**Kick-off: driverless parcel vehicle for campuses**

Hospitals, universities and business parks want parcels and supplies taken from their gatehouse to the door without sending a driver. We will offer them an autonomous delivery vehicle: a self-driving parcel locker on wheels, ordered a few at a time. Plan for 100 a year.

It carries 24 parcels for 24 recipients, each behind its own lock. The largest parcel is 350 x 240 x 100 mm, and the full load is 200 kg. Recipients collect unaided, so every opening must lie between 0.5 and 1.25 m above the ground. Doors stay locked if power fails, and site staff must still be able to free the parcels.

The vehicle has to pass site gates and lifts: at most 2.1 m long, 1.05 m wide and 1.9 m high over everything. It turns round in a yard 7 m wide. Aim for 250 kg empty.

The system is 48 V, with a drive rated at 1.5 kW. Fully laden it reaches at least 12 km/h on the level, climbs short ramps of 1 in 8 and holds itself there without power. A day's round is 25 km at about 10 km/h. The sites' chargers give 10 A, and it must be full again in 8 hours.

It works outdoors all year, from -20 to 40 °C, to IP44, on patched asphalt with dropped kerbs and winter salt. It drives among pedestrians, day and night. It must show them messages at the front, and stop if it touches anyone at either end or if a bystander tells it to. People will lean on it.

Customers' technicians service it on site with hand tools.

We are a small special-vehicle builder with general metalworking, plastics, finishing and electrical shops. Outside suppliers cover castings, mouldings, composites, glass, rubber, electronics and running gear.

**Design reasoning**

**What the vehicle has to survive**

I add up 277 kg empty, an estimate until one is weighed. With 200 kg of parcels that is 477 kg, or 4,680 N: about 1,170 N a wheel if shared evenly. Four harder cases size the chassis:

- Bumps, at 2.5 times the standing load.
- Sliding sideways with the whole front share on one wheel: 2,340 N down and, at a grip of 0.7, 1,640 N across.
- Hard braking, with 1,056 N along the road at each front wheel. These two alone slow the vehicle at 4.4 m/s², and the brake actuator limits its pressure to that.
- A kerb that strikes one rear wheel with 2,000 N.

For people leaning on the body I take 300 N.

**Twenty-four doors within reach**

With frame bars of 46 and 35 mm, a 240 mm parcel needs a column of 321 mm. Six columns on one flank take 1,926 mm and leave 174 mm for nose, tail and bumpers. Eight tiers need at least 960 mm, but the reach band is 750 mm. Four columns of six tiers would fit, but with every parcel in one half of the width. So the locker opens on both flanks, with three columns of four doors a side. At a pitch of 350 x 140 mm it is 1,050 mm long and 560 mm high.

Each opening is 269 mm wide and at least 113 mm high, and the cell is about 400 mm deep. The deck lies at 564 mm, which leaves the space below for the battery and running gear.

The locker is 5052 aluminium sheet, mostly 1.5 mm, cut by laser, bent and welded. The 18 shelves alone take 18 x 0.35 x 0.40 m x 1.5 mm, or 3.8 litres of metal: 10 kg in aluminium and 30 kg in steel.

**A door that opens itself**

A torsion spring throws the door open when its latch lifts the hook. The hook needs 11 N x 0.3 x 22 mm plus 40 N·mm for its return spring, about 0.11 N·m; the gear motor gives 1 N·m. Without power the latch stays shut. Six cords, one a column, run to pulls behind a keyed hatch in the tail.

A quadrant stay stops the door at 100 degrees. Pushing the open tip with 50 N puts 50 x 334 / 50 = 334 N on its buffer, so the stay is 4 mm thick and the face frame 3 mm.

**A welded ladder under the locker**

Two S235 box rails, 30 x 60 x 2 mm, run 1,552 mm from nose to tail, 320 mm apart. As a check I spread the full weight between front towers and rear dampers, 1.24 m apart: 4,680 x 1.24 / 8 = 725 N·m, about 71 MPa in each rail. On a bump that is 178 MPa against a yield of 235. At 100 a year, sawn tube and laser-cut plate suit a welding fixture. The tower plates have tabs that set their own spacing.

**One motor, two driven wheels**

The ramp needs 4,680 x 0.124 plus 94 N of rolling drag (2 % of the weight), or 674 N. On a 197 mm wheel radius that is 133 N·m. Two gearless hub motors would have to make 66 N·m each and need two controllers. Through a 15:1 transaxle one motor needs only 9.4 N·m. Its 13 N·m peak gives 13 x 15 x 0.945 = 184 N·m at the wheels. At 3,000 rpm they turn at 200 rpm, which is 14.9 km/h.

The spring brake on the motor shaft holds 16 x 15 = 240 N·m; the parked vehicle needs 114.

**Rear axle: rigid, so it can be bought whole**

Independent rear wheels would need jointed half shafts and a separately mounted gearbox. A rigid transaxle on a trailing A-frame needs neither. One spherical bearing at the apex lets it swing and roll, and a Panhard rod 275 mm behind that bearing holds it sideways.

The kerb blow tries to turn the axle: 2,000 x 385 / 275 = 2,800 N, at both the rod and the apex. The apex fork is the only one loaded along its bolt, so it has 4.5 mm legs where the damper forks have 3. The coil-overs lean and push the axle forward, by an estimated 6 kN at full bump. Two braces carry that up into the rails.

**Front wheels that steer and rise separately**

A beam axle would be simpler, but one wheel's bump would tilt the other. Each side gets two wishbones and a coil-over, with about 32 N/mm at the wheel, 42 mm of bump and 27 mm of droop.

Turning a standing wheel takes about 51 N·m (0.7 x 1,170 N x 62 mm, from a scrub radius of 51 mm and a tyre 100 mm wide). At full lock the steering levers measure 76 and 105 mm, so the rack needs about 1,150 N; it is rated at 1,400 and peaks at 2,800. The knuckles are 8 mm S355 plate. Each front hub runs on two 6205 bearings, 45 mm apart about the tyre's middle.

Braking puts 1,056 x 277 / 142 = 2,060 N on the lower ball joint. A stop from full speed turns 4.1 kJ into heat, which four 180 mm discs absorb with a rise of about 4 K.

**A skin that grows and shrinks**

The large panels are ASA, 3 mm thick and 2.5 mm at the fascia, thermoformed and routed. Injection moulds of this size do not suit 100 sets a year, and laminating every panel by hand is slow. A flank is 1.2 m long and moves 1.2 x 0.09 x 40 = 4.3 mm over 40 K, about 2 mm at each end. It therefore hangs on rubber bobbins between 4 mm seams with sponge seals. The roof lies on elastic beads. Small fittings with curved backs are printed in PA12.

**Power, cables and stopping**

A 48 V, 50 Ah battery holds 2.4 kWh. The day's round takes 94 N x 25 km, about 0.8 kWh after losses, and 0.75 kWh for roughly 300 W of electronics over 2.5 hours.

The main loom runs between the rails. Brake hoses and motor leads cross to the suspension in free bends, and latch wires rise behind covers, so no wire crosses a door's hinge. Both bumper edges and three stop buttons, one at the tail and one on each side of the nose, form a closed loop. Opening it drops the drive contactor and applies the spring brake and all four discs, from a capacitor if the supply is lost. A touch at full speed pushes someone along for 4.13² / (2 x 4.4) = 1.9 m once the brakes bite, and further before that or on ice. So the computer slows to 3 km/h before it comes within 1 m of anyone, which cuts the push to 0.83² / (2 x 4.4) = 0.08 m. Someone who steps out close in front can still meet it faster, so the top speed allowed among pedestrians has to be worked out before release. Whether 3 km/h is slow enough has to be tested, on ice too.

I buy the transaxle, steering gear, dampers, wheels, calipers, latches, sensors, display and sealed electrical units.

**Building it and getting back in**

The frame is welded and coated first. Then come the rear axle, steering gear, front corners, battery bay, and the dressed nose and tail. The locker is built on a bench and bolted down with six M8 bolts. Roof, computer tray, fascia, flanks and wheels follow.

Ten screws free the fascia and expose display, computer and plugs. With the left flank and its skirt rail off, the battery slides out sideways. With both flanks off and the roof's leads unplugged behind the fascia, eight screws release the roof over the lock boards.

**Check against the brief**

- 24 locked parcels of the given size: met; smallest clear height 113 mm.
- 200 kg load: the rails stay below yield on paper, but fatigue at their welds is still to be calculated; locker, suspension and brakes are to be tested laden.
- Openings from 0.5 to 1.25 m: met, 575 to 1,115 mm.
- Doors without power: they stay shut; the pulls need about 32 N, to be tested.
- Size: met, 1,830 x 916 x 1,643 mm over bumpers and lidar.
- 7 m yard: met, about 6.0 m over the front corner.
- 250 kg empty: missed by about 27 kg. I ask the buyer whether that will do.
- 48 V and 1.5 kW: met by the transaxle's rating, 4.8 N·m at 3,000 rpm.
- 12 km/h: met, 14.9 km/h.
- 1 in 8 ramp: torque met, 133 of 184 N·m. That is twice the motor's rated torque, so heating on repeated ramps is to be tested.
- Holding without power: met, 240 against 114 N·m.
- 25 km: 1.6 of 2.4 kWh on paper, with a new, warm battery. What frost and ageing leave has to be worked out, then tested; if that is under 1.6 kWh, the battery must grow.
- Charging: met above freezing, about 5 hours at 10 A. Iron phosphate cells must not be charged below 0 °C, so the battery has a 300 W heater that the charger runs first. From -20 to 5 °C its 29 kg take about 29 x 1 kJ x 25 = 725 kJ, or 0.8 hours with losses. Keeping it warm takes about 0.5 m² x 8 W x 25 = 100 W with the bay's fans off, which leaves 8 A: 50 / 8 = 6.3 hours. Together that is about 7 of the 8 hours: met on paper, to be tested in frost.
- Messages at the front: met, by a 640 x 416 mm display.
- Stop for a bystander: met. With the tail's button alone, one would have to bend down to the bumper edge at the nose, 325 mm above the ground. So two more buttons sit beside the front cameras, at 1,150 mm.
- IP44, -20 to 40 °C, night lighting, contact stops and people leaning: to be tested.
- Winter salt: not shown. The frame's coating, inside the tubes too, and the joints between steel and aluminium have to be specified and tested in salt spray.
- Dropped kerbs: not shown for the front. A 2,000 N blow there twists a knuckle with 2,000 x 71 mm = 142 N·m, nearly three times what turning a standing wheel takes; knuckle and tie rod must be checked for it.
- Service with hand tools: met, but the battery needs a flank and a skirt rail off.

Some spots are tight. The knuckles are close to yield at the rack's peak force, so a current limit holds its motor to the rated 1,400 N, half as much. That turns a standing wheel up to a grip of 0.7 x 1,400 / 1,150 = 0.85; whether dry asphalt asks more has to be tested. A slide bends the bought half shafts with about 325 MPa where they narrow to 20 mm (255 N·m on 785 mm³). Plain C45 steel would yield at about 305, so they are of 42CrMo4, quenched and tempered, which yields at 750. Without an anti-roll bar the laden body leans an estimated 9 degrees per g. With axles 1.1 m apart and front wheels turned 27 degrees on average, the rear axle's tightest circle has a radius of 1.1 / tan 27° = 2.2 m. At full speed that asks 4.13² / 2.2 = 7.8 m/s², which could tip it, so the controller caps speed by steering angle to 2 m/s² sideways: about 7.5 km/h at full lock. With one flank full and the other empty, 100 kg sit about 0.2 m off the middle and shift the centre of gravity by 100 x 0.2 / 377 = 0.053 m. Even if it lay 0.8 m high, more than I expect, the vehicle would tip only at 9.81 x (0.385 - 0.053) / 0.8 = 4.1 m/s². The inner tie-rod ends swing by about 20 degrees. With a ring 12 mm wide they would bind at 21, and past that they can snap, so I buy ends with a 10 mm ring, which allow 27. The upper wishbone passes its spring by about 5 mm at full droop. A swinging door clears its neighbour by little more than 1 mm, which bends, hinge screws and coating all eat into. The hinge's 4.5 mm holes let its M4 screws shift by only 0.25 mm each way, so these tolerances have to be added up, and the holes slotted if that is too little.

**Before it may meet pedestrians**

The limits on brake pressure, steering force and speed have no shape in the model; they are set in the controllers before the first drive. The sums and tests still to do hold up its release, and so does the buyer's answer on weight, which isn't in yet.

design.py (build123d, millimetres) builds the pieces and their assembly, and ends with product, the parts list, where each made piece names the folder of its shop programs. Part 1 of 5:

FILE: design.py
from contextlib import contextmanager
from functools import cache
from math import acos, asin, atan2, cos, degrees, hypot, radians, sin, sqrt, tan

from build123d import *

# The nose points to -y and the vehicle's left side to +x.

# ---- Skin
WALL, PANE, BOND, DRAFT, POD_GAP = 3, 2.5, 0.1, 3, 1
SEAM, SEAL_W, SEAL_LIP, SEAL_DEPTH, FOAM_T, FOAM_GAP = 4, 6, 10, 7, 1.5, 1  # seals and gaskets, and the gaps that squeeze them
GLUE_W, GLAZING_GAP, ROOF_GAP = 12, 2, 3  # beads of elastic polyurethane: their width, and their height under the acrylic and under the roof
WELL_GAP, WELL_HOLE, FASCIA_SEAL = 2.5, 8, (9, 3)  # rubber well nuts, and the hollow seal that they squeeze
HALF_W, SHOULDER_R = 450, 155
ROOF_Z, ROOF_R, EAVES_Z = 1304, 1900, 1158
NOSE, TAIL = -1, 1
SEAM_Y = {NOSE: 505, TAIL: 705}
ROOF_FALL = {NOSE: 11, TAIL: 5}
# Level sections: height, reach of the middle, corner radius, taper of the sides
ROWS = {NOSE: ((90, 830, 100, 4), (200, 852, 100, 3), (325, 858, 100, 3), (450, 822, 115, 4), (660, 758, 140, 6), (900, 700, 162, 9), (1160, 652, 175, 11), (1400, 615, 180, 12)),
        TAIL: ((90, 860, 100, 10), (200, 885, 100, 9), (325, 890, 100, 9), (450, 890, 115, 5), (660, 888, 130, 3), (900, 882, 145, 3), (1160, 874, 162, 4), (1400, 864, 170, 4))}
CROWN_R, CHIN_Z, CHIN_NOTCH = 2000, 165, (220, 13)  # notches: half the length, height
SKIRT_Z, SKIRT_NOTCH, NOTCH_RUN, TUCK_Z, TUCK_R = 124, (243, 24), 25, 340, 560
ARCH_Y, ARCH_Z, ARCH_R, FLARE_R, FLARE_OUT, FLARE_SLOPE = 544, 212, 240, 258, 3, 25
RECESS_Y, RECESS_Z, RECESS_DEPTH = (-488, 686), (514, 1146), 22
RECESS_RUN = (30, 46, 44, 14)  # width of the slope: front, rear, sill, rain ledge
FASCIA_Y, FASCIA_Z, FASCIA_R = 535, 450, 245
FASCIA_SCREWS = ((110, 478), (330, 478), (430, 800), (385, 1140), (150, 1250))  # x and z on each side
SCREEN_W, SCREEN_Z, SCREEN_R = 668, (660, 1088), 22
PLINTH_W, PLINTH_Y, PLINTH_Z = 370, (-250, 590), 1326
POD_W, POD_Y, POD_Z, POD_TOP_R, POD_LEAN = 330, (-225, 565), 1486, 1500, (11, 23)
CAP_W, CAP_Y, CAP_Z, CAP_R = 228, (-220, 556), 1534, (1150, 260)
LIDAR_Y, LIDAR_Z = 210, 1571
CAP_LEAN, CAP_EYE_Z, CHEEK_WIRE_D = 16, {NOSE: 1416, TAIL: 1432}, 8
POD_SLOT = ((95, -211.5, 22), (108.5, -158, 200), (109, 350, 0), (111, 498, 60), (90, 539.5, 22))  # half of it, with radii: one seam wide of the cap where that passes through
VISOR_W, VISOR_Z, VISOR_R = 846, (498, 1112), 60
BEAD_Z, BEAD_W, BROW_Z, BROW_W, BROW_R = 560, 500, 1205, 530, 1750
LAMP_BARS = (((278, 530), (304, 535), (332, 602), (306, 600)), ((320, 540), (346, 547), (372, 610), (348, 607)), ((362, 553), (385, 560), (403, 618), (384, 615)))
LAMP_OUTLINE = ((268, 522), (391, 552), (411, 626), (301, 606))
LAMP_TRIM = ((286, 503), (404, 524, 30), (420, 556, 30), (421, 634, 2), (415, 634, 2), (413, 558, 24), (399, 532, 24), (286, 512))
LAMP_D, LAMP_L, LAMP_SEAT, LAMP_DIP, LAMP_SCREWS = 18, 16, 25, 3, ((0, 15), (0, -15))
BEZEL_OUTLINE, BEZEL_BACK_Y = ((-128, 1126), (128, 1126), (100, 1196), (-100, 1196)), -634
EYE_X, EYE_Z, EYE_D, EYE_SCREW = 70, 1158, 40, (38, 24.5)
NOSE_STOP = (250, 1150)  # x and z of the stop buttons beside the cameras
SONAR_X, SONAR_Z, SONAR_D, CORNER_EYE = 220, 280, 22, (340, 273)
CORNER_BEZEL, CORNER_BEZEL_T = ((248, 300), (314, 246), (362, 246), (394, 300)), 5.2
POD_EYE_Z, POD_EYE_D, CHEEK_EYE_Y, CHEEK_EYE_D = 1420, 25, 255, 18
BARRELS = {"Ultrasonic sensor": (20, 24), "Round camera": (24, 30), "Side camera": (16, 16), "Tail lamp": (39, 25), "Roof gland": (20, 12)}  # thread x 1.5, length
PLATE_W, PLATE_Z, PLATE_Y, PLATE_SCREW = 246, (168, 248), 868, (95, 225)
VENT_Y, VENT_Z, VENT_W, VENT_H = -8, 368, 136, 30
ANTENNA_X, ANTENNA_Y, ANTENNA_Z, ANTENNA_D = 345, 170, 1288, 70
CONSOLE_W, CONSOLE_Z, CONSOLE_Y, TOUCH_Z, BUTTON_Z, BUTTON_X = 380, (760, 1090), 892, 972, 822, 115
HATCH, HATCH_Z, HATCH_Y, HATCH_RIM, HATCH_LEAN, HATCH_SWING = (375, 270), 600, 870, 22, 25, 110  # the service hatch on its flat in the tail
HATCH_PIN, HATCH_LOCK_X = (180, 9), -140
LOUVRE_Z, LOUVRE_Y, LOUVRE_SLATS = (1100, 1196), 882, 6
TAIL_LAMP, TAIL_LAMP_D = (270, 600), 40
BUMPER_Z, BUMPER_H, BUMPER_GAP, BUMPER_BAR, BUMPER_SWEEP, EDGE_DEPTH, EDGE_WIRE_Z = 325, 48, 4, (15, 35, 2), 70, 22, 346
BUMPER_CLAMP = 36  # straight, for the bender's jaws
LINER_R, LINER_X, LINER_FLAT, LINER_SWEEP, LINER_SCREWS = 222, (332, 405, 426), 56, (74, 55), (382, 412)
LINER_LIFT, LINER_LEG = {NOSE: 6, TAIL: 28}, 80  # over the arch: a rear wheel rises further when its axle rolls

# ---- Frame
DECK_Z, CROSS, RAIL, POST, SILL, UPRIGHT = 564, (25, 40, 2), (30, 60, 2), (30, 30, 1.5), (40, 3), (30, 3)
HANGER, BRACE_L, BRACE_LEAN = (*POST[:2], 2.5), 284, 45  # the tubes that take the rear axle's thrust, and their braces
RAIL_X, RAIL_Y, SILL_X, SILL_Y = 160, {NOSE: 760, TAIL: 792}, 360, (-600, 705)
HOOP_X, HOOP_Y, HOOP_H, RIB_SCREW_X, RIB_SCREW_IN = 322, {NOSE: 535, TAIL: 705}, 580, 340, 110
BAY_Y, BELLY_Z, BELLY_X, BELLY_SCREW_X = (-285, 135), 130, 370, (-330, -100, 100, 330)
SKIRT_SCREW_Y, SKIRT_SCREW_Z = (-190, 40), 160
RAIL_TOP = DECK_Z - CROSS[1]
RAIL_UNDER = RAIL_TOP - RAIL[1]
CLEVIS_GAP, BALL_W, CLEVIS_EYE, CLEVIS_W, CLEVIS_H, APEX_CLEVIS_W = 26, 25.6, 30, 32, 45, 35  # the bolt draws the fork shut on the ball's collars
CROSSBEAM_T, TOWER_X, TOWER_T, TOWER_TABS, SPLASH_X, SPLASH_Z = 4, 122, 3, ((195, 235), (432, 452)), 400, 380
BEAM_X, STAYS, STAY_D, STAY_KEYHOLE = 328, {"Bumper stay": RAIL_X, "Corner stay": 310}, 20, 14
TRUNK_Z, CABLE_BAR_Y, CABLE_TIE_X, CABLE_TIE_W = 500, (-330, -180, 200, 400, 600), (-97, 54), 82

# ---- Running gear
AXLE_Y, AXLE_Z, WHEEL_X, TYRE_W = 550, 197, 385, 100
BEAD_R, RIM_R, RIM_W, BEAD_SEAT, BEAD_TAPER, HUMP_R = 126.6, 140.6, 63.5, 13, 5, 126.3  # rim 10 x MT2.50 to ISO 4249-3
WELL_R, BARREL_R, SPOKES, VALVE_HOLE, WHEEL_T, CAP_SEAT = 114, 107, 8, 8.3, 13, (66, 7)
HUB_X, HUB_L, HUB_ENDS, HUB_D, FLANGE_D, FLANGE_T, SPIGOT_D, STUD_PCD = 404, 38, (-48, 12), 82, 124, 12, 60, 100
BEARING_D, BEARING_W, JOURNAL_D, SHAFT_D = 52, 15, 25, 20  # two 6205, 45 apart about the tyre's middle; the half shaft's end
JOURNAL_SHORT, THREAD_RUNOUT = 3, 1.6  # the spindle's journal ends inside the outer bearing, so that the nut has full thread beyond its seat
DISC_D, DISC_T, DISC_BORE, DISC_PCD, DISC_SCREWS, CALIPER_BOLTS = 180, 3.5, 58, 70, 6, ((49, 13), (49, -13))
PIVOT_X, KINGPIN_X, WISHBONE_Z, WISHBONE_SWING = 140, 320, (135, 277), (-8.5, 13.5)  # 27 of droop and 42 of bump
UPPER_BALL = (-15, 12)  # from the lower one: 6 degrees of kingpin inclination and 5 of caster
BALL_WASHER = 2  # under the upper ball: at full bump and lock its eye clears the steering arm
BULKHEAD_GAP, PIVOT_L, PIVOT_D, SLEEVE_D, BUSH_D, BULKHEAD_T = 160, 159.6, 16, 25, 20, 4
HOOP_R, HOOP_TUBE, HOOP_APEX, ROD_END_NECK, TURNBUCKLE_L = 60, (20, 2), 120, 36, 55
SWIVEL_D, SWIVEL_W, SWIVEL_LIP, SWIVEL_EYE = 26, 9, 23, (44, 15)  # spherical bearing GE 15 to ISO 12240-1, and its eye
CIRCLIP_T, CIRCLIP_GROOVE = 1.2, (27.2, 1.3)  # groove to DIN 472
LOWER_ARM_T, LOWER_ARM_L, BALL_JOINT_BOLTS = 10, 156, ((-56, 13), (-56, -13), (-36, 0))
KNUCKLE_X, KNUCKLE_T, STEERING_ARM = 345, 8, (-38, 112)  # 30 degrees of lock inside and 24 outside
KNUCKLE_HALF, KNUCKLE_BACK, KNUCKLE_FLARE, ARM_ROOT_R = 26, 46, (-18, 10), 10  # the web widens toward the steering arm, whose torque it carries
TAPER_D, TAPER_L, TAPER_SEAT_D, TAPER_SPIGOT_D = (14, 12), 16, 24, 18  # the lower ball stud's 1:8 taper, and its seat
RACK_Y, RACK_END_X, RACK_STROKE, RACK_SCREWS = -436, 148, 45, ((-28, -15), (28, -15), (-28, 15), (28, 15))
PINION_R, WORM_RATIO = 7, 18
DAMPER_L, SPRING_L, SPRING_D, SPRING_SEAT = 275, 170, 60, 42
SPRINGS = {NOSE: (10, 8.5, 187), TAIL: (9, 9.5, 193)}  # wire, coils, free length: about 32 N/mm at the wheel, drawn at the laden height
SEAT_X, SEAT_Z, SEAT_T, SEAT_SCREWS, REAR_DAMPER_X = 192, 225, 8, (84, 44), 285
ARM, ARM_ENDS, AXLE_SWING, AXLE_ROLL = (30, 50, 2), ((45, 245), (203, 574)), (-4.2, 6.6), 5
PANHARD_Y, PANHARD_RISE, PANHARD_T, PANHARD_WRAP = 455, 30, 4, (30, 20)  # the hanger's plates reach round the rail: outboard and above
MOTOR_AT, GEAR_R = (100, 78), (56, 14, 45, 12)  # two stages, 4 x 3.75
WEB_OUT = KNUCKLE_X + KNUCKLE_T
TIE_Z = WISHBONE_Z[1] - BALL_W - BALL_WASHER - KNUCKLE_T
RACK_Z = TIE_Z - BALL_W / 2 - 6
RACK_FACE = BULKHEAD_GAP / 2 + BULKHEAD_T - AXLE_Y - RACK_Y
ARM_Z = SEAT_Z + SEAT_T
APEX = (0, BAY_Y[1] + POST[0] / 2 + CLEVIS_EYE, ARM_Z + 15)
PANHARD_X = ARM_ENDS[0][0] + (ARM_ENDS[1][0] - ARM_ENDS[0][0]) * (PANHARD_Y - ARM_ENDS[0][1]) / (ARM_ENDS[1][1] - ARM_ENDS[0][1])
PANHARD_Z = ARM_Z + ARM[1] + PANHARD_RISE + CLEVIS_EYE

# ---- Locker: three columns of four doors a side
COLUMNS, COLUMN, TIERS, TIER, LOCKER_Y = 3, 350, 4, 140, 91
SHEET, FACE_X, FACE_T = 1.5, 402, 3
FRAME_BARS = (46, 35, 10)  # beside each opening: at the hinge, at the latch, above and below
GASKET_W, GASKET_H, GASKET_FOOT, GASKET_LIP = 7, 4.3, 1, 1.8  # 6 high when free
TAB_Y, TAB_W = (70, 280), 16
DOOR_GAP, DOOR_DEPTH, DOOR_SWING, HINGE_X, HINGE_Y, HINGE_D = 3.7, 19, 100, 419, 14, 5
HEEL_GAP = 4.5  # the seam at the hinge, through which a door's heel swings past its neighbour
DOOR_MARGIN, DOOR_FIELD_R = (3, 2), 6  # the flank's opening beside and beyond the tiers, and its corners: it shrinks toward the doors in frost
BRACKET_T, BRACKET_Y, BRACKET_Z, BRACKET_SCREWS, HINGE_BUSH_D = 2, 22, (6, 136.3), ((16, 25), (16, 115)), 6  # the door has 1 mm of end play
EAR_R, QUADRANT_R, QUADRANT_Z, QUADRANT_T, QUADRANT_HOOK, QUADRANT_TABS = 6, (63, 81), 125.5, 4, 10, (76, 150)  # the door's stay, about the hinge line
BUFFER_Y, BUFFER_W, BUFFER_T, QUADRANT_WAY = 50, 12, 5, (335, 373)
LATCH_X, LATCH_Y, LATCH_Z, LATCH_SWING, LATCH_PIVOT, LATCH_SCREWS, STRIKER_W, STRIKER_RIVET = 388, 21, 60, 22, (-22, -1), (-18, 38), 14, -10
COVER_T, COVER_X, COVER_Z, WIRE_X, WIRE_HOLE, WIRE_PCD = 1, 323, (2.5, 135), 336, 16, 6.8
STRIKER_WAY = (-8, 10.3)  # the striker swings through it
COIL_R, COIL_WIRE, COIL_TURNS, COIL_PITCH, COIL_Z, COIL_LEGS, COIL_LEAN = 4.3, 1.4, 11, 1.5, 60, (18, 40), (65.5, 3.5)
LOCKER_BOLT_X, LOCKER_BOLT_Y, FLANK_SCREW_Y, FLANK_SCREW_Z = 384, (-420, 0, 420), 539, (40, 280, 520)
BOARD, BOARD_X, BOARD_LIFT, BOARD_HOLES, PLUG_PITCH, PLUG_X, BUS_PLUG_Y = (80, 210, 1.6), 250, 10, (70, 100), 14.5, 33, -70
BRIDGE_W, BRIDGE_H, BRIDGE_T, POD_WIRE_Y, GLAND_HOLE = 260, 80, 3, 60, 20.5
BOW_Y, BOW_T, BOW_FLANGE, BOW_SCREWS, BOW_SCREW_Z = 290, 2, 64, (18, 54), 580
BOW_LAND_X, BOW_LAND, BRIDGE_BOND_X = 270, (100, 22), 116  # where the roof is bonded
EAVES_SCREW_X, EAVES_SCREW_Y, EAVES_W = 435.5, (-265, 0, 265), 36
CAP_SCREWS, POD_SCREWS = ([(side * x, y) for side in (1, -1) for y in ys] for x, *ys in ((97, -120, 460), (148, -166, 506)))
MAST_D, MAST_FOOT, MAST_FOOT_T, MAST_SCREW, NECK_Z, NECK_D, NECK_PCD, NECK_SEAT = 50, 130, 6, 50, 1514, 140, 120, 12
LOCKER_L, LOCKER_H = COLUMNS * COLUMN, TIERS * TIER
LOCKER_TOP = DECK_Z + LOCKER_H + SHEET
FRAME_TOP, EAR_TOP, BOW_X = LOCKER_H + 10.5, BOW_SCREW_Z + 12, FACE_X + FACE_T + 0.2 + BOW_T
DOOR_X = HALF_W - RECESS_DEPTH
BRIDGE_Z, MAST_Z = PLINTH_Z - WALL - ROOF_GAP, PLINTH_Z + FOAM_GAP
DISPLAY, DISPLAY_AT, DISPLAY_LEAN, DISPLAY_SCREW = (640, 416, 30), (-668, 874), 13, 90

# ---- Electric units; the underbody is open to spray, so all are bought in sealed cases.
# Each has: place, size, power sockets and signal sockets, cooling fins, grams and what is bought
SHELF_Z, POWER_Z, POWER_X, POWER_Y, BELLY_T, BELLY_HALF = RAIL_TOP + 2, SPLASH_Z + SHEET, 196, (-300, 150), 3, 395
SHELF_T, SHELF_RIM, SHELF_Y, SHELF_BOLT_Y = SHELF_Z - RAIL_TOP, 18, (-735, -542), (-712, -572)
COOLER, COOLER_X, COOLER_SCREW, FIN_PITCH, FIN_GAP, FIN_H, FIN_GAPS = (92, 25), 47, 82.5, 7.5, 5, 34, 25  # the computer's fans, and the fins of its underside
SERVICE_X, SERVICE_Y, PULL_Z, PULL_PITCH, PULL_D = 150, (760, 852), 672, 48, 12  # the panel behind the hatch, and its door release pulls
SOCKET_SIZES = ((22, 34), (14, 26))  # diameter and pitch of keyed, sealed sockets for power and for signals
BATTERY_PINS, BATTERY_BOLTS = ((120, 25), (-120, 25)), ((166, 150), (166, -150))
TRUNK = "right_tail left_tail right_lamp left_lamp rear_edge front_edge stop display computer steering".split()
UNITS = {
    "Battery": ((0, -75, BELLY_Z), (300, 350, 220), ("minus plus", "can"), 0, 29000, "sealed LiFePO4 battery 48 V 50 Ah, IP67, with BMS protection, thermistors, CAN and a 300 W heater that the charger runs first"),
    "Main fuse": ((338, -195, POWER_Z), (80, 40, 40), ("in out", ""), 0, 180, "ANL fuse 100 A 80 V in its sealed holder, IP67"),
    "Isolator": ((55, 800, SHELF_Z), (74, 60, 55), ("out in", ""), 0, 250, "battery isolator switch 48 V 200 A, IP67"),
    "Fuse box": ((-50, 808, SHELF_Z), (86, 80, 40), ("out in", "precharge charge converter"), 0, 320, "fuse box 58 V on a 150 A busbar, IP67: 30 A, 3 A, and 15 A with a blocking diode"),
    "Contactor": ((242, -90, POWER_Z), (80, 64, 70), ("out in", "coil"), 0, 450, "contactor 48 V 150 A with 12 V coil, IP67"),
    "Precharge relay": ((242, -152, POWER_Z), (84, 40, 40), ("", "coil out in"), 0, 120, "precharge relay 48 V with 12 V coil and 47 ohm 25 W resistor, IP67"),
    "Minus bar": ((252, -232, POWER_Z), (80, 64, 25), ("in drive", "converter charge"), 0, 160, "covered busbar 150 A, IP67"),
    "Motor controller": ((290, 40, POWER_Z), (180, 160, 65), ("u v w plus minus", "can brake encoder precharge"), 9, 2400, "brushless motor controller 48 V 100 A with brake output and CAN, IP67"),
    "Converter": ((-280, 45, BELLY_Z), (170, 130, 60), ("out_plus out_minus plus minus", ""), 9, 1900, "DC-DC converter 48 V to 12 V 900 W, IP67"),
    "Vehicle controller": ((-290, -95, BELLY_Z), (200, 130, 50), ("plus minus computer steering", " ".join(TRUNK[:7]) + " right_fan driver contactor precharge battery display left_fan brake pilot"), 0, 1000,
                           "vehicle control unit 12 V with fused outputs, CAN and two-channel stop relay, IP67"),
    "Brake actuator": ((-280, -220, BELLY_Z), (170, 75, 70), ("", "supply left_rear right_rear left_front right_front"), 0, 2900,
                       "electric brake master cylinder 12 V 120 W with pressure sensor, backup capacitor and parking valve, IP67"),
    "Computer": ((0, -640, SHELF_Z), (290, 170, 80), ("supply", "right_board right_antenna right_cheek front_eye lidar rear_eye left_cheek touch left_antenna left_board "
                                                      "right_fan inertial sonar right_corner display cameras speaker left_corner router left_fan"), 17, 4800,
                 "driving computer 12 V 120 W with a finned base for forced air, GPU, Ethernet switch and RTK receiver, IP67"),
    "Router": ((220, -630, SHELF_Z), (86, 120, 35), ("", "data right_antenna left_antenna"), 5, 450, "5G router 12 V 10 W, IP67"),
    "Inertial unit": ((-225, -590, SHELF_Z), (60, 60, 30), ("", "data"), 0, 150, "inertial measuring unit 12 V 1 W with CAN, IP67"),
    "Sonar controller": ((-220, -690, SHELF_Z), (86, 60, 30), ("", "right_rear left_rear data right_front left_front"), 0, 160, "four-channel ultrasonic controller 12 V 1 W with CAN, IP67"),
}

CUT, COMMON, ASIDE = Mode.SUBTRACT, Mode.INTERSECT, Mode.PRIVATE
LOW = (Align.CENTER, Align.CENTER, Align.MIN)
SIDES = (1, -1)
X, Y, Z = Vector(1, 0, 0), Vector(0, 1, 0), Vector(0, 0, 1)


# ---------------------------------------------------------------- Sketch and feature helpers
def on_x(x):
    """Sketch axes y and z."""
    return Plane.YZ.offset(x)


def on_y(y):
    """Sketch axes x and z; extrudes toward -y."""
    return Plane.XZ.offset(-y)


def on_z(z):
    return Plane.XY.offset(z)


def rect(u0, u1, v0, v1, r=0):
    with BuildSketch(mode=ASIDE) as s:
        with Locations(((u0 + u1) / 2, (v0 + v1) / 2)):
            RectangleRounded(abs(u1 - u0), abs(v1 - v0), r) if r else Rectangle(abs(u1 - u0), abs(v1 - v0))
    return s.sketch


def outline(points, r=0):
    """A polygon; a third number rounds that corner, r all the others."""
    with BuildSketch(mode=ASIDE) as s:
        with BuildLine():
            area = sum(a[0] * b[1] - a[1] * b[0] for a, b in zip(points, [*points[1:], points[0]]))
            Polyline(*[p[:2] for p in points][:: 1 if area > 0 else -1], close=True)
        make_face()
        for p in points:
            if radius := p[2] if len(p) > 2 else r:
                fillet(s.vertices().sort_by_distance((*p[:2], 0))[0], radius)
    return s.sketch


def rounds(d, *centres):
    with BuildSketch(mode=ASIDE) as s:
        with Locations(*(centres or [(0, 0)])):
            Circle(d / 2)
    return s.sketch


def prism(sketch, axis, a, b):
    """The sketch extruded from a to b along x, y or z."""
    plane = {"x": on_x(min(a, b)), "y": on_y(max(a, b)), "z": on_z(min(a, b))}[axis]
    with BuildPart(mode=ASIDE) as p:
        extrude(plane * sketch, abs(b - a), dir=plane.z_dir)
    return p.part


def block(x0, x1, y0, y1, z0, z1, r=0):
    return prism(rect(x0, x1, y0, y1, r), "z", z0, z1)


def turned(profile):
    """(radius, z) points revolved about z."""
    with BuildPart(mode=ASIDE) as p:
        revolve(Plane.XZ * outline(profile), Axis.Z)
    return p.part


def rod(d, axis, a, b, *centres):
    return prism(rounds(d, *centres), axis, a, b)


def circle_of(pcd, count, first=45):
    return [(pcd / 2 * cos(radians(first + 360 * k / count)), pcd / 2 * sin(radians(first + 360 * k / count))) for k in range(count)]


def corners(w, h, u=0, v=0):
    return [(u + i * w / 2, v + j * h / 2) for i in SIDES for j in SIDES]


def grown(sketch, by):
    with BuildSketch(mode=ASIDE) as s:
        add(sketch)
        offset(amount=by)
    return s.sketch


def link(a, b, d):
    """A bar with round ends about two points."""
    with BuildSketch(mode=ASIDE) as s:
        SlotCenterPoint((Vector(a) + Vector(b)) / 2, b, d)
    return s.sketch


def folded(points, t, r=None):
    """The section of bent sheet. The points run along one face, the metal lies to their left, r is the inside radius."""
    r, spots = r or t, [Vector(p) for p in points]
    ways = [(b - a).normalized() for a, b in zip(spots, spots[1:])]
    near, far = [], []
    for spot, a, b in zip(spots, [ways[0], *ways], [*ways, ways[-1]]):
        other, turn = spot + Vector(0, 0, 1).cross(a + b) * (t / (1 + a.dot(b))), a.cross(b).Z
        near.append((spot.X, spot.Y, (r + t * (turn > 0)) * (abs(turn) > 1e-6)))
        far.append((other.X, other.Y, (r + t * (turn < 0)) * (abs(turn) > 1e-6)))
    return outline(near + far[::-1])


def hot_bent(flat, r, t, sweep):
    """The section of a sheet that curves down on both sides of a flat; the origin is the middle of its top."""
    with BuildSketch(mode=ASIDE) as s:
        with BuildLine():
            arcs = [[(flat / 2 + radius * sin(sweep * k), radius * cos(sweep * k) - r - t) for k in (0, 0.5, 1)] for radius in (r, r + t)]
            ThreePointArc(*arcs[0]), ThreePointArc(*arcs[1]), Line(arcs[0][2], arcs[1][2])
            mirror(about=Plane.YZ)
            for arc in arcs:
                Line(arc[0], (-arc[0][0], arc[0][1]))
        make_face()
    return s.sketch


def slope(angle):
    return tan(radians(angle))


def frustum(half, ends, z0, z1, lean_x, lean_y, inset):
    """A block with leaning sides; half and ends are its sizes at z0."""
    dx, dy, h = inset / cos(radians(lean_x)), inset / cos(radians(lean_y)), z1 - z0
    with BuildPart(mode=ASIDE) as p:
        a, b = half - dx, half - dx - h * slope(lean_x)
        add(prism(outline([(-a, z0), (a, z0), (b, z1), (-b, z1)]), "y", ends[0] - 300, ends[1] + 300))
        a, b, run = ends[0] + dy, ends[1] - dy, h * slope(lean_y)
        add(prism(outline([(a, z0), (b, z0), (b - run, z1), (a + run, z1)]), "x", -600, 600), mode=COMMON)
    return p.part


# ---------------------------------------------------------------- Outer bodies; inset gives the same shape further in
def row_at(end, z):
    """Reach, corner radius and taper at any height, on smooth curves through the rows."""
    rows = ROWS[end]
    k = min(max(sum(row[0] <= z for row in rows) - 1, 0), len(rows) - 2)
    before, a, b, after = rows[max(k - 1, 0)], rows[k], rows[k + 1], rows[min(k + 2, len(rows) - 1)]
    h = b[0] - a[0]
    t = (z - a[0]) / h
    return [a[i] + (b[i] - a[i]) * t * t * (3 - 2 * t) + h * t * (1 - t) * ((1 - t) * (b[i] - before[i]) / (b[0] - before[0]) - t * (after[i] - a[i]) / (after[0] - a[0])) for i in (1, 2, 3)]


def outside(end, x, y, z):
    """About how far a point lies outside the nose or tail: tapering sides, round corners and a crowned face, blended into the falling roof."""
    (reach, r, taper), x, y = row_at(end, z), abs(x), end * y
    lean, centre = radians(taper), reach - CROWN_R
    swing = acos((HALF_W * cos(lean) + (SEAM_Y[end] - centre) * sin(lean) - r) / (CROWN_R - r)) + lean
    dx, dy = x - (CROWN_R - r) * cos(swing), y - centre - (CROWN_R - r) * sin(swing)
    if (angle := atan2(y - centre, x)) > swing:
        wall = hypot(x, y - centre) - CROWN_R
    else:
        angle = max(atan2(dy, dx), lean)
        wall = dx * cos(angle) + dy * sin(angle) - r
    rise = z + (y - SEAM_Y[end]) * slope(ROOF_FALL[end]) - ROOF_Z + ROOF_R
    roof = hypot(x, rise) - ROOF_R
    u, v, c = wall + SHOULDER_R, roof + SHOULDER_R, cos(angle) * x / ROOF_R * 0.8 + sin(angle) * slope(ROOF_FALL[end])
    return sqrt((u * u + v * v - 2 * c * u * v) / (1 - c * c)) - SHOULDER_R if u > c * v and v > c * u else max(wall, roof)


def strike(end, start, way):
    """Where a line from inside meets the nose or tail: how far along, and the surface's normal."""
    near, far = 0, 800
    for _ in range(22):
        t = (near + far) / 2
        point = [s + t * w for s, w in zip(start, way)]
        near, far = (near, t) if outside(end, *point) > 0 else (t, far)
    return t, Vector(*(outside(end, *(c + 0.1 * (i == k) for i, c in enumerate(point))) - outside(end, *point) for k in range(3))).normalized()


@cache
def end_ribs(end):
    """Upright sections that fan out from a line behind the seam."""
    y, ribs = end * (SEAM_Y[end] - 120), []
    for k in range(-24, 25):
        dx, dy = sin(radians(3.5 * k)), end * cos(radians(3.5 * k))
        lines = [((0, y, z), (dx, dy, 0)) for z in range(100, 1000, 60)]
        lines += [((0, y, 1000), (dx * cos(radians(a)), dy * cos(radians(a)), sin(radians(a)))) for a in range(0, 85, 6)]
        ribs.append([(Vector(start), Vector(way), *strike(end, start, way)) for start, way in lines])
    return ribs


def roof_section(half, low, inset):
    r, cz = ROOF_R - inset, ROOF_Z - ROOF_R
    edge = cz + sqrt(r * r - half * half)
    with BuildSketch(mode=ASIDE) as s:
        with BuildLine():
            Polyline((-half, edge), (-half, low), (half, low), (half, edge))
            ThreePointArc((half, edge), (0, cz + r), (-half, edge))
        make_face()
    return s.sketch


def shoulders(low, inset):
    """The section of the body between nose and tail."""
    with BuildSketch(mode=ASIDE) as s:
        add(roof_section(HALF_W - inset, low, inset))
        fillet(s.vertices().group_by(Axis.Y)[-1], SHOULDER_R - inset)
    return s.sketch


@cache
def end_body(end, inset):
    sections = []
    for rib in end_ribs(end):
        points = [start + way * (t - inset / normal.dot(way)) for start, way, t, normal in rib]
        foot = Vector(points[-1].X, points[-1].Y, points[0].Z)
        steps = [k if k < 15 else 15 + 0.7 * (k - 15) for k in range(len(points))]
        sections.append(Face(Wire([Edge.make_spline(points, parameters=steps), Edge.make_line(points[-1], foot), Edge.make_line(foot, points[0])])))
    with BuildPart(mode=ASIDE) as p:
        loft(sections, clean=False)
    return p.part


def on_end(end, x, z, inset=0):
    """The plane that touches the nose or tail; its z points out and its y up."""
    t, normal = strike(end, (x, end * 400, z), (0, end, 0))
    return Plane(Vector(x, end * (400 + t), z) - normal * inset, Vector(0, 0, 1).cross(normal), normal)


@cache
def flank_body(inset):
    x, r = HALF_W - inset, TUCK_R - inset
    with BuildPart(mode=ASIDE) as p:
        with BuildSketch(on_y(SEAM_Y[TAIL] + 30)):
            with BuildLine():
                low = (x - r + sqrt(r * r - (TUCK_Z - SKIRT_Z + 14) ** 2), SKIRT_Z - 14)
                Polyline(low, (380, low[1]), (380, EAVES_Z + 30), (x, EAVES_Z + 30), (x, TUCK_Z))
                TangentArc((x, TUCK_Z), low, tangent=(0, -1))
            make_face()
            add(shoulders(0, inset), mode=COMMON)
        whole = extrude(amount=SEAM_Y[TAIL] + SEAM_Y[NOSE] + 60).bounding_box()
        lip = FLARE_R - inset * slope(FLARE_SLOPE / 2)
        flare = turned([(0, -65), (lip + 65 / slope(FLARE_SLOPE), -65), (lip, 0, 12 - inset), (0, 0)])
        for end in SIDES:  # arch flares
            add(Plane((x + FLARE_OUT, end * ARCH_Y, ARCH_Z), (0, 0, -1), (1, 0, 0)) * flare)
        add(block(395, 500, whole.min.Y, whole.max.Y, whole.min.Z, whole.max.Z), mode=COMMON)
        feet = [e for f in p.faces().filter_by(GeomType.CONE) for e in f.edges() if e.length > 200 and e.center().X < x + 0.1]
        fillet(feet, 12 + inset)
        add(recess(inset), mode=CUT)
        dish = [e for e in p.edges() if RECESS_Y[0] - 9 < e.center().Y < RECESS_Y[1] + 9 and RECESS_Z[0] - 9 < e.center().Z < RECESS_Z[1] + 9]
        fillet([e for e in dish if e.bounding_box().min.X > x - 2], 16 - inset)
        fillet(p.faces().sort_by_distance((DOOR_X - inset, LOCKER_Y, 800))[0].edges(), 7 + inset)
    return p.part


def recess(inset):
    """The dish round the doors: a sill, two slopes and the rain ledge."""
    floor, views = HALF_W - RECESS_DEPTH - inset, []
    for (a, b), runs in ((RECESS_Y, RECESS_RUN[:2]), (RECESS_Z, RECESS_RUN[2:])):
        def edge(k, x):
            t = runs[k] / RECESS_DEPTH
            return x, (a, b)[k] + SIDES[k] * ((HALF_W - x) * t - inset * hypot(1, t))
        views.append(outline([edge(0, floor), edge(0, HALF_W + 1), edge(1, HALF_W + 1), edge(1, floor)]))
    with BuildPart(mode=ASIDE) as p:
        add(prism(views[0], "z", 400, 1300))
        add(prism(views[1], "y", -600, 800), mode=COMMON)
        fillet([e for e in p.edges() if e.bounding_box().size.X > 10], 20 + inset)
    return p.part


@cache
def roof_body(inset):
    with BuildPart(mode=ASIDE) as p:
        add(prism(shoulders(EAVES_Z - 60, inset), "y", -SEAM_Y[NOSE] - 30, SEAM_Y[TAIL] + 30))
        with BuildPart() as plinth:
            shift = inset * slope(35)
            add(frustum(PLINTH_W / 2 + shift, (PLINTH_Y[0] - shift, PLINTH_Y[1] + shift), PLINTH_Z - inset, 1270, 35, 35, inset))
            fillet([e for e in plinth.edges() if e.bounding_box().size.Z > 10], 70 - inset)
            fillet(plinth.faces().sort_by(Axis.Z)[-1].edges(), 14 - inset)
        fillet(next(f for f in p.faces() if f.inner_wires()).inner_wires()[0].edges(), 10 + inset)
    return p.part


@cache
def pod_body(inset):
    with BuildPart(mode=ASIDE) as p:
        spread = [20 * slope(lean) for lean in POD_LEAN]
        add(frustum(POD_W / 2 + spread[0], (POD_Y[0] - spread[1], POD_Y[1] + spread[1]), PLINTH_Z - 20, POD_Z + 20, *POD_LEAN, inset))
        add(prism(rounds(2 * (POD_TOP_R - inset), (sum(POD_Y) / 2, POD_Z - POD_TOP_R)), "x", -300, 300), mode=COMMON)
        fillet([e for e in p.edges() if e.bounding_box().size.Z > 80], 36 - inset)
        fillet(p.faces().sort_by(Axis.Z)[-1].edges(), 14 - inset)
    return p.part


@cache
def cap_body(inset):
    with BuildPart(mode=ASIDE) as p:
        add(frustum(CAP_W / 2, CAP_Y, PLINTH_Z - 20, CAP_Z + 20, DRAFT, CAP_LEAN, inset))
        with BuildSketch(Pos(0, LIDAR_Y, CAP_Z - CAP_R[0]) * Rot(130, 0, 0)):
            with BuildLine():
                arch = Spline([(x, CAP_R[0] - CAP_R[1] + sqrt((CAP_R[1] - inset) ** 2 - x * x)) for x in range(-150, 151, 30)])
                Polyline(arch @ 1, (150, 500), (-150, 500), arch @ 0)
            make_face()
        revolve(axis=Axis((0, LIDAR_Y, CAP_Z - CAP_R[0]), (-1, 0, 0)), revolution_arc=80, mode=COMMON)
        fillet([e for e in p.edges() if e.center().Z > PLINTH_Z], 30 - inset)
    return p.part


# ---------------------------------------------------------------- Skin: thermoformed shells, and the openings routed in them
FASCIA_IN, FASCIA_OUT = -WELL_GAP, -WELL_GAP - PANE
VISOR_IN, VISOR_OUT = FASCIA_OUT - GLAZING_GAP, FASCIA_OUT - GLAZING_GAP - PANE


def arches():
    return rounds(2 * ARCH_R, (ARCH_Y, ARCH_Z), (-ARCH_Y, ARCH_Z))


def notch(edge, half, rise):
    """Raises the middle of a lower edge, between two slanted steps."""
    foot = half + NOTCH_RUN * (rise + 24) / rise
    return outline([(-foot, edge - 24, 0), (foot, edge - 24, 0), (half, edge + rise), (-half, edge + rise)], 14)


def chin_notch():
    return notch(CHIN_Z, *CHIN_NOTCH)


def skirt_notch():
    return notch(SKIRT_Z, *SKIRT_NOTCH)


def screen(margin):
    return rect(-SCREEN_W / 2 - margin, SCREEN_W / 2 + margin, SCREEN_Z[0] - margin, SCREEN_Z[1] + margin, SCREEN_R + margin)


def visor_outline():
    return rect(-VISOR_W / 2, VISOR_W / 2, *VISOR_Z, VISOR_R)


def nose_opening():
    return outline([(-414, 500), (414, 500), (414, 800), (350, 1215), (-350, 1215), (-414, 800)], 40)


def fascia_side():
    return outline([(-1000, FASCIA_Z), (-FASCIA_Y, FASCIA_Z, FASCIA_R), (-FASCIA_Y, 1400), (-1000, 1400)])


def lamp_outline(side):
    return outline([(side * x, z) for x, z in LAMP_OUTLINE], 8)


def lamp_bars(side):
    return [outline([(side * x, z) for x, z in bar], 5) for bar in LAMP_BARS]


def bezel_opening():
    return grown(outline(BEZEL_OUTLINE, 18), -8)


def door_opening():
    half = LOCKER_L / 2 + DOOR_MARGIN[0]
    return rect(LOCKER_Y - half, LOCKER_Y + half, DECK_Z - DOOR_MARGIN[1], LOCKER_TOP + DOOR_MARGIN[1], DOOR_FIELD_R)


def vent_slot():
    return rect(VENT_Y - VENT_W / 2, VENT_Y + VENT_W / 2, VENT_Z - VENT_H / 2, VENT_Z + VENT_H / 2, 10)


def console_outline(inset):
    return rect(inset - CONSOLE_W / 2, CONSOLE_W / 2 - inset, CONSOLE_Z[0] + inset, CONSOLE_Z[1] - inset, 28 - inset)


def louvre_outline(inset):
    return rect(inset - CONSOLE_W / 2, CONSOLE_W / 2 - inset, LOUVRE_Z[0] + inset, LOUVRE_Z[1] - inset, 20 - inset)


def hatch_outline(inset):
    return rect(inset - HATCH[0] / 2, HATCH[0] / 2 - inset, inset - HATCH[1] / 2, HATCH[1] / 2 - inset, 36 - inset)


def hatch_opening():
    return Pos(0, HATCH_Z) * hatch_outline(HATCH_RIM)


def hatch_seat():
    return Plane((0, HATCH_Y, HATCH_Z), -X, Y)


@cache
def tail_body(inset):
    """The tail, with the sunk flat of its hatch."""
    foot = 4 + inset * slope(45 - HATCH_LEAN / 2)
    with BuildPart(mode=ASIDE) as dish:
        extrude(hatch_seat().offset(-inset) * hatch_outline(-foot), 30, taper=-HATCH_LEAN)
        fillet(dish.faces().sort_by(Axis.Y)[0].edges(), 3 + inset)
    with BuildPart(mode=ASIDE) as p:
        add(end_body(TAIL, inset), clean=False)
        add(dish.part, mode=CUT, clean=False)
        fillet(next(f for f in p.faces() if f.inner_wires()).inner_wires()[0].edges(), 8 - inset)
    return p.part


def pod_slot():
    return outline([*POD_SLOT, *[(-x, y, r) for x, y, r in POD_SLOT[::-1]]])


def end_shell(end, inset, keep, wall=PANE):
    """One wall of the nose or tail, as far as it lies in keep."""
    with BuildPart(mode=ASIDE) as p:
        add(keep)
        add(end_body(end, inset), mode=COMMON, clean=False)
        add(end_body(end, round(inset + wall, 1)), mode=CUT, clean=False)
    return p.part


def end_blank(end):
    with BuildPart(mode=ASIDE) as p:
        add(block(-500, 500, end * SEAM_Y[end], end * 1000, CHIN_Z, 1400))
        for inset, mode in ((0, COMMON), (WALL, CUT)):
            add(tail_body(inset) if end == TAIL else end_body(end, inset), mode=mode, clean=False)
    return p.part


def fittings(end):
    """The round fittings of the nose or tail: piece, hole and place."""
    rows = [("Ultrasonic sensor", SONAR_D, SONAR_X, SONAR_Z), ("Round camera", POD_EYE_D, *CORNER_EYE) if end == NOSE else ("Tail lamp", TAIL_LAMP_D, *TAIL_LAMP)]
    return [(name, d, on_end(end, side * x, z)) for name, d, x, z in rows for side in SIDES]


@cache
def fascia_screws(inset=0):
    """Their seats on the nose, or further out on the fascia."""
    seats = [on_end(NOSE, side * x, z, -20) for x, z in FASCIA_SCREWS for side in SIDES]
    return [Plane(end_body(NOSE, inset).solid().find_intersection_points(Axis(seat.origin, -seat.z_dir))[0][0], seat.x_dir + seat.y_dir, seat.z_dir) for seat in seats]


def end_cover(end, *openings):
    with BuildPart(mode=ASIDE) as p:
        add(end_blank(end))
        cuts = [prism(arches(), "x", -500, 500), rod(STAY_D + 2, "y", 0, end * 1000, *stay_holes()), rod(8, "y", 0, end * 1000, (0, EDGE_WIRE_Z))]
        cuts += [prism(opening, "y", 0, end * 1000) for opening in openings] + [place * rod(d, "z", -10, 10) for _, d, place in fittings(end)]
        cuts += [place * rod(WELL_HOLE, "z", -10, 10) for place in fascia_screws() if end == NOSE]
        add(cuts, mode=CUT, clean=False)
    return p.part


def plate_screws():
    return [(side * PLATE_SCREW[0], PLATE_SCREW[1]) for side in SIDES]


def make_nose():
    return end_cover(NOSE, nose_opening(), chin_notch())


def make_tail():
    return end_cover(TAIL, console_outline(14), louvre_outline(GLUE_W), hatch_opening())


@cache
def nose_stops():
    """Seats of the left and right stop button on the fascia."""
    seats = [on_end(NOSE, side * NOSE_STOP[0], NOSE_STOP[1], -20) for side in SIDES]
    return [Plane(end_body(NOSE, FASCIA_OUT).solid().find_intersection_points(Axis(seat.origin, -seat.z_dir))[0][0], seat.x_dir, seat.z_dir) for seat in seats]


def make_fascia():
    """The service cover of the nose: with its ten screws out, display, computer and all their plugs are in the open."""
    with BuildPart() as p:
        add(end_shell(NOSE, FASCIA_OUT, prism(fascia_side(), "x", -500, 500)))
        cuts = [prism(s, "y", -1000, 0) for s in (screen(-GLUE_W), bezel_opening(), lamp_outline(1), lamp_outline(-1))]
        cuts += [place * rod(22.3, "z", -10, 10) for place in nose_stops()]
        add(cuts + [place * rod(5, "z", -10, 10) for place in fascia_screws(FASCIA_OUT)], mode=CUT, clean=False)
    return p.part


def band(sketch, outer, inner):
    """The strip between two offsets of an outline."""
    with BuildSketch(mode=ASIDE) as s:
        add(grown(sketch, outer))
        add(grown(sketch, inner), mode=CUT)
    return s.sketch


def make_fascia_seal():
    """Bonded inside the fascia's rim, with a drain between its ends. It is 5 high when free, and takes up the scatter of the nose's wall.
    It is drawn as it sits, without its hollow"""
    w, h = FASCIA_SEAL
    y, r = -FASCIA_Y - w, FASCIA_R - w
    lines = [((x, -400, FASCIA_Z + w), (0, -1, 0)) for x in range(5, 350, 34)]
    lines += [((0, y - r + r * sin(radians(a)), FASCIA_Z + FASCIA_R - r * cos(radians(a))), (1, 0, 0)) for a in (0, 4, *range(9, 91, 6))]
    lines += [((0, y, z), (1, 0, 0)) for z in range(720, 1000, 40)]
    lines += [((0, y, 1000), (cos(radians(a)), 0, sin(radians(a)))) for a in range(0, 90, 5)]
    half = [(Vector(start) + Vector(way) * t, normal) for start, way in lines for t, normal in [strike(NOSE, start, way)]]
    points, normals = zip(*half, *[[Vector(-v.X, v.Y, v.Z) for v in pair] for pair in half[::-1]])
    ways = [b - a for a, b in zip([points[0], *points], [*points[1:], points[-1]])]
    with BuildPart() as p:
        loft([Plane(point, normal, normal.cross(way.cross(normal))) * rect(WELL_GAP - h, WELL_GAP, -w / 2, w / 2) for point, normal, way in zip(points, normals, ways)], clean=False)
    return p.part


def make_visor_bond():
    """Laid wet, it takes up the scatter of the fascia's wall. Over 50 K the acrylic moves 0.5 mm on it"""
    return end_shell(NOSE, VISOR_IN, prism(band(visor_outline(), -1, -GLUE_W), "y", -1000, -FASCIA_Y), GLAZING_GAP)


def make_window_bond():
    """Under the seam between window and visor"""
    return end_shell(NOSE, VISOR_IN, prism(band(screen(0), GLUE_W, -GLUE_W), "y", -1000, -FASCIA_Y), GLAZING_GAP)


def make_visor():
    with BuildPart() as p:
        add(end_shell(NOSE, VISOR_OUT, prism(visor_outline(), "y", -1000, -FASCIA_Y)))
        add([prism(s, "y", -1000, 0) for s in (screen(0.5), *lamp_bars(1), *lamp_bars(-1))], mode=CUT, clean=False)
    return p.part


def make_screen_window():
    return end_shell(NOSE, VISOR_OUT, prism(screen(0), "y", -1000, -FASCIA_Y))


def bead_seat():
    return on_end(NOSE, 0, BEAD_Z, VISOR_OUT - BOND)


def make_visor_bead():
    """The rib between the lamps: a strip that is bent hot on both sides of a short flat."""
    r = round(CROWN_R / -bead_seat().z_dir.Y * (1 - 10 / BEAD_W) ** 2)
    a = (BEAD_W / 2 - 5) / r
    with BuildPart() as p:
        with BuildSketch(on_y(5)):
            add(hot_bent(10, r, WALL, a))
        extrude(amount=10)
    return p.part


def brow_seat():
    return on_end(NOSE, 0, BROW_Z, FASCIA_OUT - BOND)


def make_brow_bead():
    """The rib over the cameras, bent like the one between the lamps."""
    with BuildPart() as p:
        with BuildSketch(on_y(4)):
            add(hot_bent(10, BROW_R, WALL, (BROW_W / 2 - 5) / BROW_R))
        extrude(amount=8)
    return p.part


def lamp_seats(side):
    """One behind the middle of each bar; z is the beam, straight ahead and dipped."""
    way = Vector(0, -cos(radians(LAMP_DIP)), -sin(radians(LAMP_DIP)))
    middles = [sum(map(Vector, bar), Vector()) / len(bar) for bar in LAMP_BARS]
    return [Plane(on_end(NOSE, side * middle.X, middle.Y).origin - way * LAMP_SEAT, X, way) for middle in middles]


def lens_outline(side):
    return grown(lamp_outline(side), -1.5)


@cache
def make_left_lamp_lens():
    """A clear pane, cemented behind the visor's three slots."""
    return end_shell(NOSE, VISOR_IN + BOND, prism(lens_outline(1), "y", -900, -650))


def make_right_lamp_lens():
    return mirror(make_left_lamp_lens(), Plane.YZ)


@cache
def make_left_lamp_holder():
    """The white plate behind the lens, with a socket for each LED module"""
    with BuildPart(mode=ASIDE) as bosses:
        add([seat * prism(link(*LAMP_SCREWS, LAMP_D + 5), "z", 0, 60) for seat in lamp_seats(1)])
        add(end_body(NOSE, FASCIA_IN + 1), mode=COMMON, clean=False)
    with BuildSketch(mode=ASIDE) as plan:
        add(grown(lamp_outline(1), GLUE_W))
        add(grown(nose_opening(), -4), mode=COMMON)
    with BuildPart() as p:
        add([end_shell(NOSE, FASCIA_IN + BOND, prism(plan.sketch, "y", -900, -650)), bosses.part], clean=False)
        add([seat * hole for seat in lamp_seats(1) for hole in (rod(LAMP_D + 0.6, "z", 0, 60), rod(2.3, "z", 0, 9, *LAMP_SCREWS))], mode=CUT, clean=False)
    return p.part


def make_right_lamp_holder():
    return mirror(make_left_lamp_holder(), Plane.YZ)


@cache
def make_left_lamp_trim():
    """The bright strip under and beside the lamp."""
    return end_shell(NOSE, VISOR_OUT - BOND - 2, prism(outline(LAMP_TRIM, 3), "y", -900, -600), 2)


def make_right_lamp_trim():
    return mirror(make_left_lamp_trim(), Plane.YZ)


def camera_face(margin=0):
    return rect(-91 - margin, 91 + margin, -20.5 - margin, 20.5 + margin, 4)


def camera_lenses(play=0):
    return [rounds(30 + play, (EYE_X, 0), (-EYE_X, 0)), rounds(20 + play, (0, -4))]


def make_camera_bezel():
    """Its back wall closes round the lenses, and holds their gasket."""
    eyes, up = [(side * EYE_X, EYE_Z) for side in SIDES], Pos(0, EYE_Z)
    with BuildPart(mode=ASIDE) as behind:
        add(block(-150, 150, -700, -600, 1110, 1210))
        add(prism(grown(bezel_opening(), -0.5), "y", -720, -590), mode=CUT)
        add(end_body(NOSE, round(FASCIA_OUT - BOND, 1)), mode=COMMON, clean=False)
    with BuildPart() as p:
        add(prism(outline(BEZEL_OUTLINE, 18), "y", -700, BEZEL_BACK_Y))
        add(end_body(NOSE, VISOR_IN), mode=COMMON, clean=False)
        add([behind.part, rod(EYE_D, "y", -700, BEZEL_BACK_Y - WALL, *eyes), prism(rect(-26, 26, EYE_Z - 18, EYE_Z + 10, 6), "y", -700, BEZEL_BACK_Y - WALL),
             *[prism(up * lens, "y", -700, -600) for lens in camera_lenses(0.6)], prism(up * camera_face(0.3), "y", BEZEL_BACK_Y - FOAM_GAP, -600),
             rod(2.3, "y", BEZEL_BACK_Y - 10, -600, *[(side * EYE_SCREW[0], EYE_Z + EYE_SCREW[1]) for side in SIDES])], mode=CUT, clean=False)
    return p.part


def make_camera_gasket():
    with BuildPart() as p:
        with BuildSketch():
            add(camera_face())
            add(camera_lenses(), mode=CUT)
        extrude(amount=FOAM_T)
    return p.part


@cache
def make_left_corner_bezel():
    """The dark surround of the camera under the bumper."""
    with BuildPart() as p:
        add(end_shell(NOSE, -CORNER_BEZEL_T, prism(outline(CORNER_BEZEL, 4), "y", -900, -700), CORNER_BEZEL_T - BOND))
        add(on_end(NOSE, *CORNER_EYE) * rod(POD_EYE_D, "z", -10, 10), mode=CUT, clean=False)
    return p.part

def make_right_corner_bezel():
    return mirror(make_left_corner_bezel(), Plane.YZ)


def flank_blank():
    with BuildPart(mode=ASIDE) as p:
        add(flank_body(0))
        add(block(0, 500, SEAM - SEAM_Y[NOSE], SEAM_Y[TAIL] - SEAM, SKIRT_Z, EAVES_Z), mode=COMMON)
        add(flank_body(WALL), mode=CUT)
    return p.part


def on_skirt(side, y, inset=0):
    """Where a screw goes through the skirt; z points out."""
    tuck = asin((TUCK_Z - SKIRT_SCREW_Z) / TUCK_R)
    out = Vector(side * cos(tuck), 0, -sin(tuck))
    return Plane(Vector(side * (HALF_W - TUCK_R), y, TUCK_Z) + out * (TUCK_R - inset), (0, 1, 0), out)


def flank_screws():
    return [(side * FLANK_SCREW_Y, z) for side in SIDES for z in FLANK_SCREW_Z]


@cache
def make_left_flank():
    with BuildPart() as p:
        add(flank_blank())
        add([prism(s, "x", 0, 500) for s in (arches(), door_opening(), vent_slot(), skirt_notch())], mode=CUT)
        add(rod(5.5, "x", 0, 500, *[(LOCKER_Y + y, DECK_Z + z) for y, z in flank_screws()]), mode=CUT)
        add([on_skirt(1, y) * rod(5.5, "z", -10, 10) for y in SKIRT_SCREW_Y], mode=CUT)
        add([Pos(0, LOCKER_Y + y, 0) * (on_ledge(0) * rod(4.5, "z", -5, 2)) for y in EAVES_SCREW_Y], mode=CUT)
    return p.part


def make_right_flank():
    return mirror(make_left_flank(), Plane.YZ)


def mast_screws():
    return corners(2 * MAST_SCREW, 2 * MAST_SCREW, 0, LIDAR_Y)


def make_roof():
    with BuildPart() as p:
        add(roof_body(0))
        add(block(-500, 500, SEAM - SEAM_Y[NOSE], SEAM_Y[TAIL] - SEAM, EAVES_Z + SEAM, 1400), mode=COMMON)
        add(roof_body(WALL), mode=CUT)
        add([rod(6.6, "z", 1200, 1400, *CAP_SCREWS, *POD_SCREWS), rod(10, "z", 1200, 1400, *mast_screws())], mode=CUT)
        add(rod(GLAND_HOLE, "z", 1200, 1400, (0, LIDAR_Y), (0, POD_WIRE_Y)), mode=CUT)
        add(rod(12, "z", 1200, 1400, *[(side * (ANTENNA_X - 15), ANTENNA_Y) for side in SIDES]), mode=CUT)
    return p.part


def seal_band(low, outer, inner):
    """A strip along the body's section, between two depths under the skin."""
    with BuildSketch(mode=ASIDE) as s:
        add(shoulders(low, outer))
        add(shoulders(low - 10, inner), mode=CUT)
    return s.sketch


def end_seal(end):
    """Bonded to the edge of the nose or tail, from arch to arch. Roof and flanks squeeze it, and lap over its lip"""
    y = SEAM_Y[end]
    low = ARCH_Z + sqrt(ARCH_R**2 - (y - SEAL_W - ARCH_Y) ** 2)
    with BuildPart(mode=ASIDE) as p:
        add([prism(seal_band(low, 0.5, WALL), "y", end * y, end * (y - SEAL_W)), prism(seal_band(low, WALL, SEAL_DEPTH), "y", end * y, end * (y - SEAL_LIP))])
    return p.part


def make_nose_seal():
    return end_seal(NOSE)


def make_tail_seal():
    return end_seal(TAIL)


def make_eaves_seal():
    """Bonded to the roof's edge; the flank squeezes it. The origin is halfway along"""
    half, edge = (SEAM_Y[NOSE] + SEAM_Y[TAIL]) / 2, EAVES_Z + SEAM
    with BuildPart() as p:
        for outer, inner, top, short in ((0.5, WALL, edge, SEAL_W), (WALL, SEAL_DEPTH, edge + SEAL_LIP, SEAL_LIP)):
            with BuildSketch(on_y(0)):
                add(seal_band(DECK_Z, outer, inner))
                add(rect(0, HALF_W, edge - SEAL_W, top), mode=COMMON)
            extrude(amount=half - short, both=True)
    return p.part


def on_plinth(body):
    """Rain that gets into the pod drains through the seam under it."""
    with BuildPart(mode=ASIDE) as p:
        add(body(0))
        add(block(-300, 300, -400, 700, PLINTH_Z + POD_GAP, 1600), mode=COMMON)
        add(body(WALL), mode=CUT)
    return p.part


def on_cheek(side):
    lean = radians(POD_LEAN[0])
    return Plane((side * (POD_W / 2 - (POD_EYE_Z - PLINTH_Z) * tan(lean)), CHEEK_EYE_Y, POD_EYE_Z), (0, 1, 0), (side * cos(lean), 0, sin(lean)))


def on_cap(end):
    lean, z = radians(CAP_LEAN), CAP_EYE_Z[end]
    return Plane((0, CAP_Y[end > 0] - end * (z - PLINTH_Z + 20) * tan(lean), z), (1, 0, 0), (0, end * cos(lean), sin(lean)))


def on_cap_side(side):
    """Where the side camera's cable leaves the cap."""
    lean, z = radians(DRAFT), POD_EYE_Z - 3
    return Plane((side * (CAP_W / 2 - (z - PLINTH_Z + 20) * tan(lean)), CHEEK_EYE_Y, z), (0, 1, 0), (side * cos(lean), 0, sin(lean)))


def make_pod():
    with BuildPart() as p:
        add(on_plinth(pod_body))
        add(prism(pod_slot(), "z", 1300, 1600), mode=CUT)
        add([on_cheek(side) * rod(CHEEK_EYE_D, "z", -10, 10) for side in SIDES], mode=CUT)
    return p.part


def make_pod_seal():
    """Bonded to the edge of the pod's slot; the cap squeezes it"""
    with BuildPart() as p:
        with BuildSketch(on_z(PLINTH_Z)):
            add(pod_slot())
            add(grown(pod_slot(), -SEAL_W), mode=CUT)
        extrude(amount=POD_Z - PLINTH_Z)
        add(pod_body(0.5), mode=COMMON)
        add([pod_body(SEAL_DEPTH), cap_body(1)], mode=CUT)
    return p.part


def make_pod_cap():
    with BuildPart() as p:
        add(on_plinth(cap_body))
        add(rod(NECK_D + 1, "z", 1400, 1600, (0, LIDAR_Y)), mode=CUT)
        add([on_cap(end) * rod(POD_EYE_D, "z", -10, 10) for end in SIDES] + [on_cap_side(side) * rod(CHEEK_WIRE_D, "z", -10, 10) for side in SIDES], mode=CUT)
    return p.part


# ---------------------------------------------------------------- Printed fittings of the skin
def rib_screw_heights():
    return DECK_Z + RIB_SCREW_IN, DECK_Z + HOOP_H - RIB_SCREW_IN


@cache
def skin_rib(end):
    """Bonded into the nose or tail, and screwed to its hoop"""
    y, (low, high), room = end * HOOP_Y[end], rib_screw_heights(), end_body(end, WALL + BOND)
    bosses = [(RIB_SCREW_X, z) for z in (low, high)]
    with BuildPart(mode=ASIDE) as pocket:
        add(block(300, 470, y + end * 5, y + end * 60, low - 30, high + 30))
        add(Pos(-5, 0, 0) * room, mode=COMMON, clean=False)
        add(rod(20, "y", y, y + end * 14, *bosses), mode=CUT, clean=False)
    with BuildPart(mode=ASIDE) as p:
        add(block(RIB_SCREW_X - 12, 460, y, y + end * 40, low - 20, high + 20))
        add(room, mode=COMMON, clean=False)
        add([pocket.part, rod(7, "y", y, y + end * 20, *bosses)], mode=CUT, clean=False)
    return p.part


def make_left_nose_rib():
    return skin_rib(NOSE)


def make_right_nose_rib():
    return mirror(skin_rib(NOSE), Plane.YZ)


def make_left_tail_rib():
    return skin_rib(TAIL)


def make_right_tail_rib():
    return mirror(skin_rib(TAIL), Plane.YZ)


def screw_block(wall, lean):
    """Bonded inside the pod or its cap, and screwed from under the roof. wall: from the screw to the shell's outside"""
    x = wall - (WALL + BOND) / cos(radians(lean))
    with BuildPart(mode=ASIDE) as p:
        add(prism(outline([(-9, 0), (x, 0), (x - 30 * slope(lean), 30), (x - 30 * slope(lean) - 4, 30), (-9, 15)]), "y", -12, 12))
        add(rod(7, "z", 0, 10), mode=CUT)
    return p.part


def make_cap_block():
    return screw_block(CAP_W / 2 - 20 * slope(DRAFT) - CAP_SCREWS[0][0], DRAFT)


def make_pod_block():
    return screw_block(POD_W / 2 - POD_SCREWS[0][0], POD_LEAN[0])


def plate_outline(inset):
    return rect(inset - PLATE_W / 2, PLATE_W / 2 - inset, PLATE_Z[0] + inset, PLATE_Z[1] - inset, 9 - inset)


def make_plate_holder():
    with BuildPart() as p:
        add(prism(plate_outline(0), "y", -PLATE_Y, -820))
        add([end_body(NOSE, -BOND), prism(plate_outline(6), "y", -PLATE_Y - 1, 2 - PLATE_Y), rod(3.4, "y", -900, -800, *plate_screws())], mode=CUT, clean=False)
    return p.part


def make_number_plate():
    with BuildPart() as p:
        with BuildSketch():
            add(plate_outline(6.5))
            add(rounds(4.5, *plate_screws()), mode=CUT)
        extrude(amount=SHEET)
    return p.part
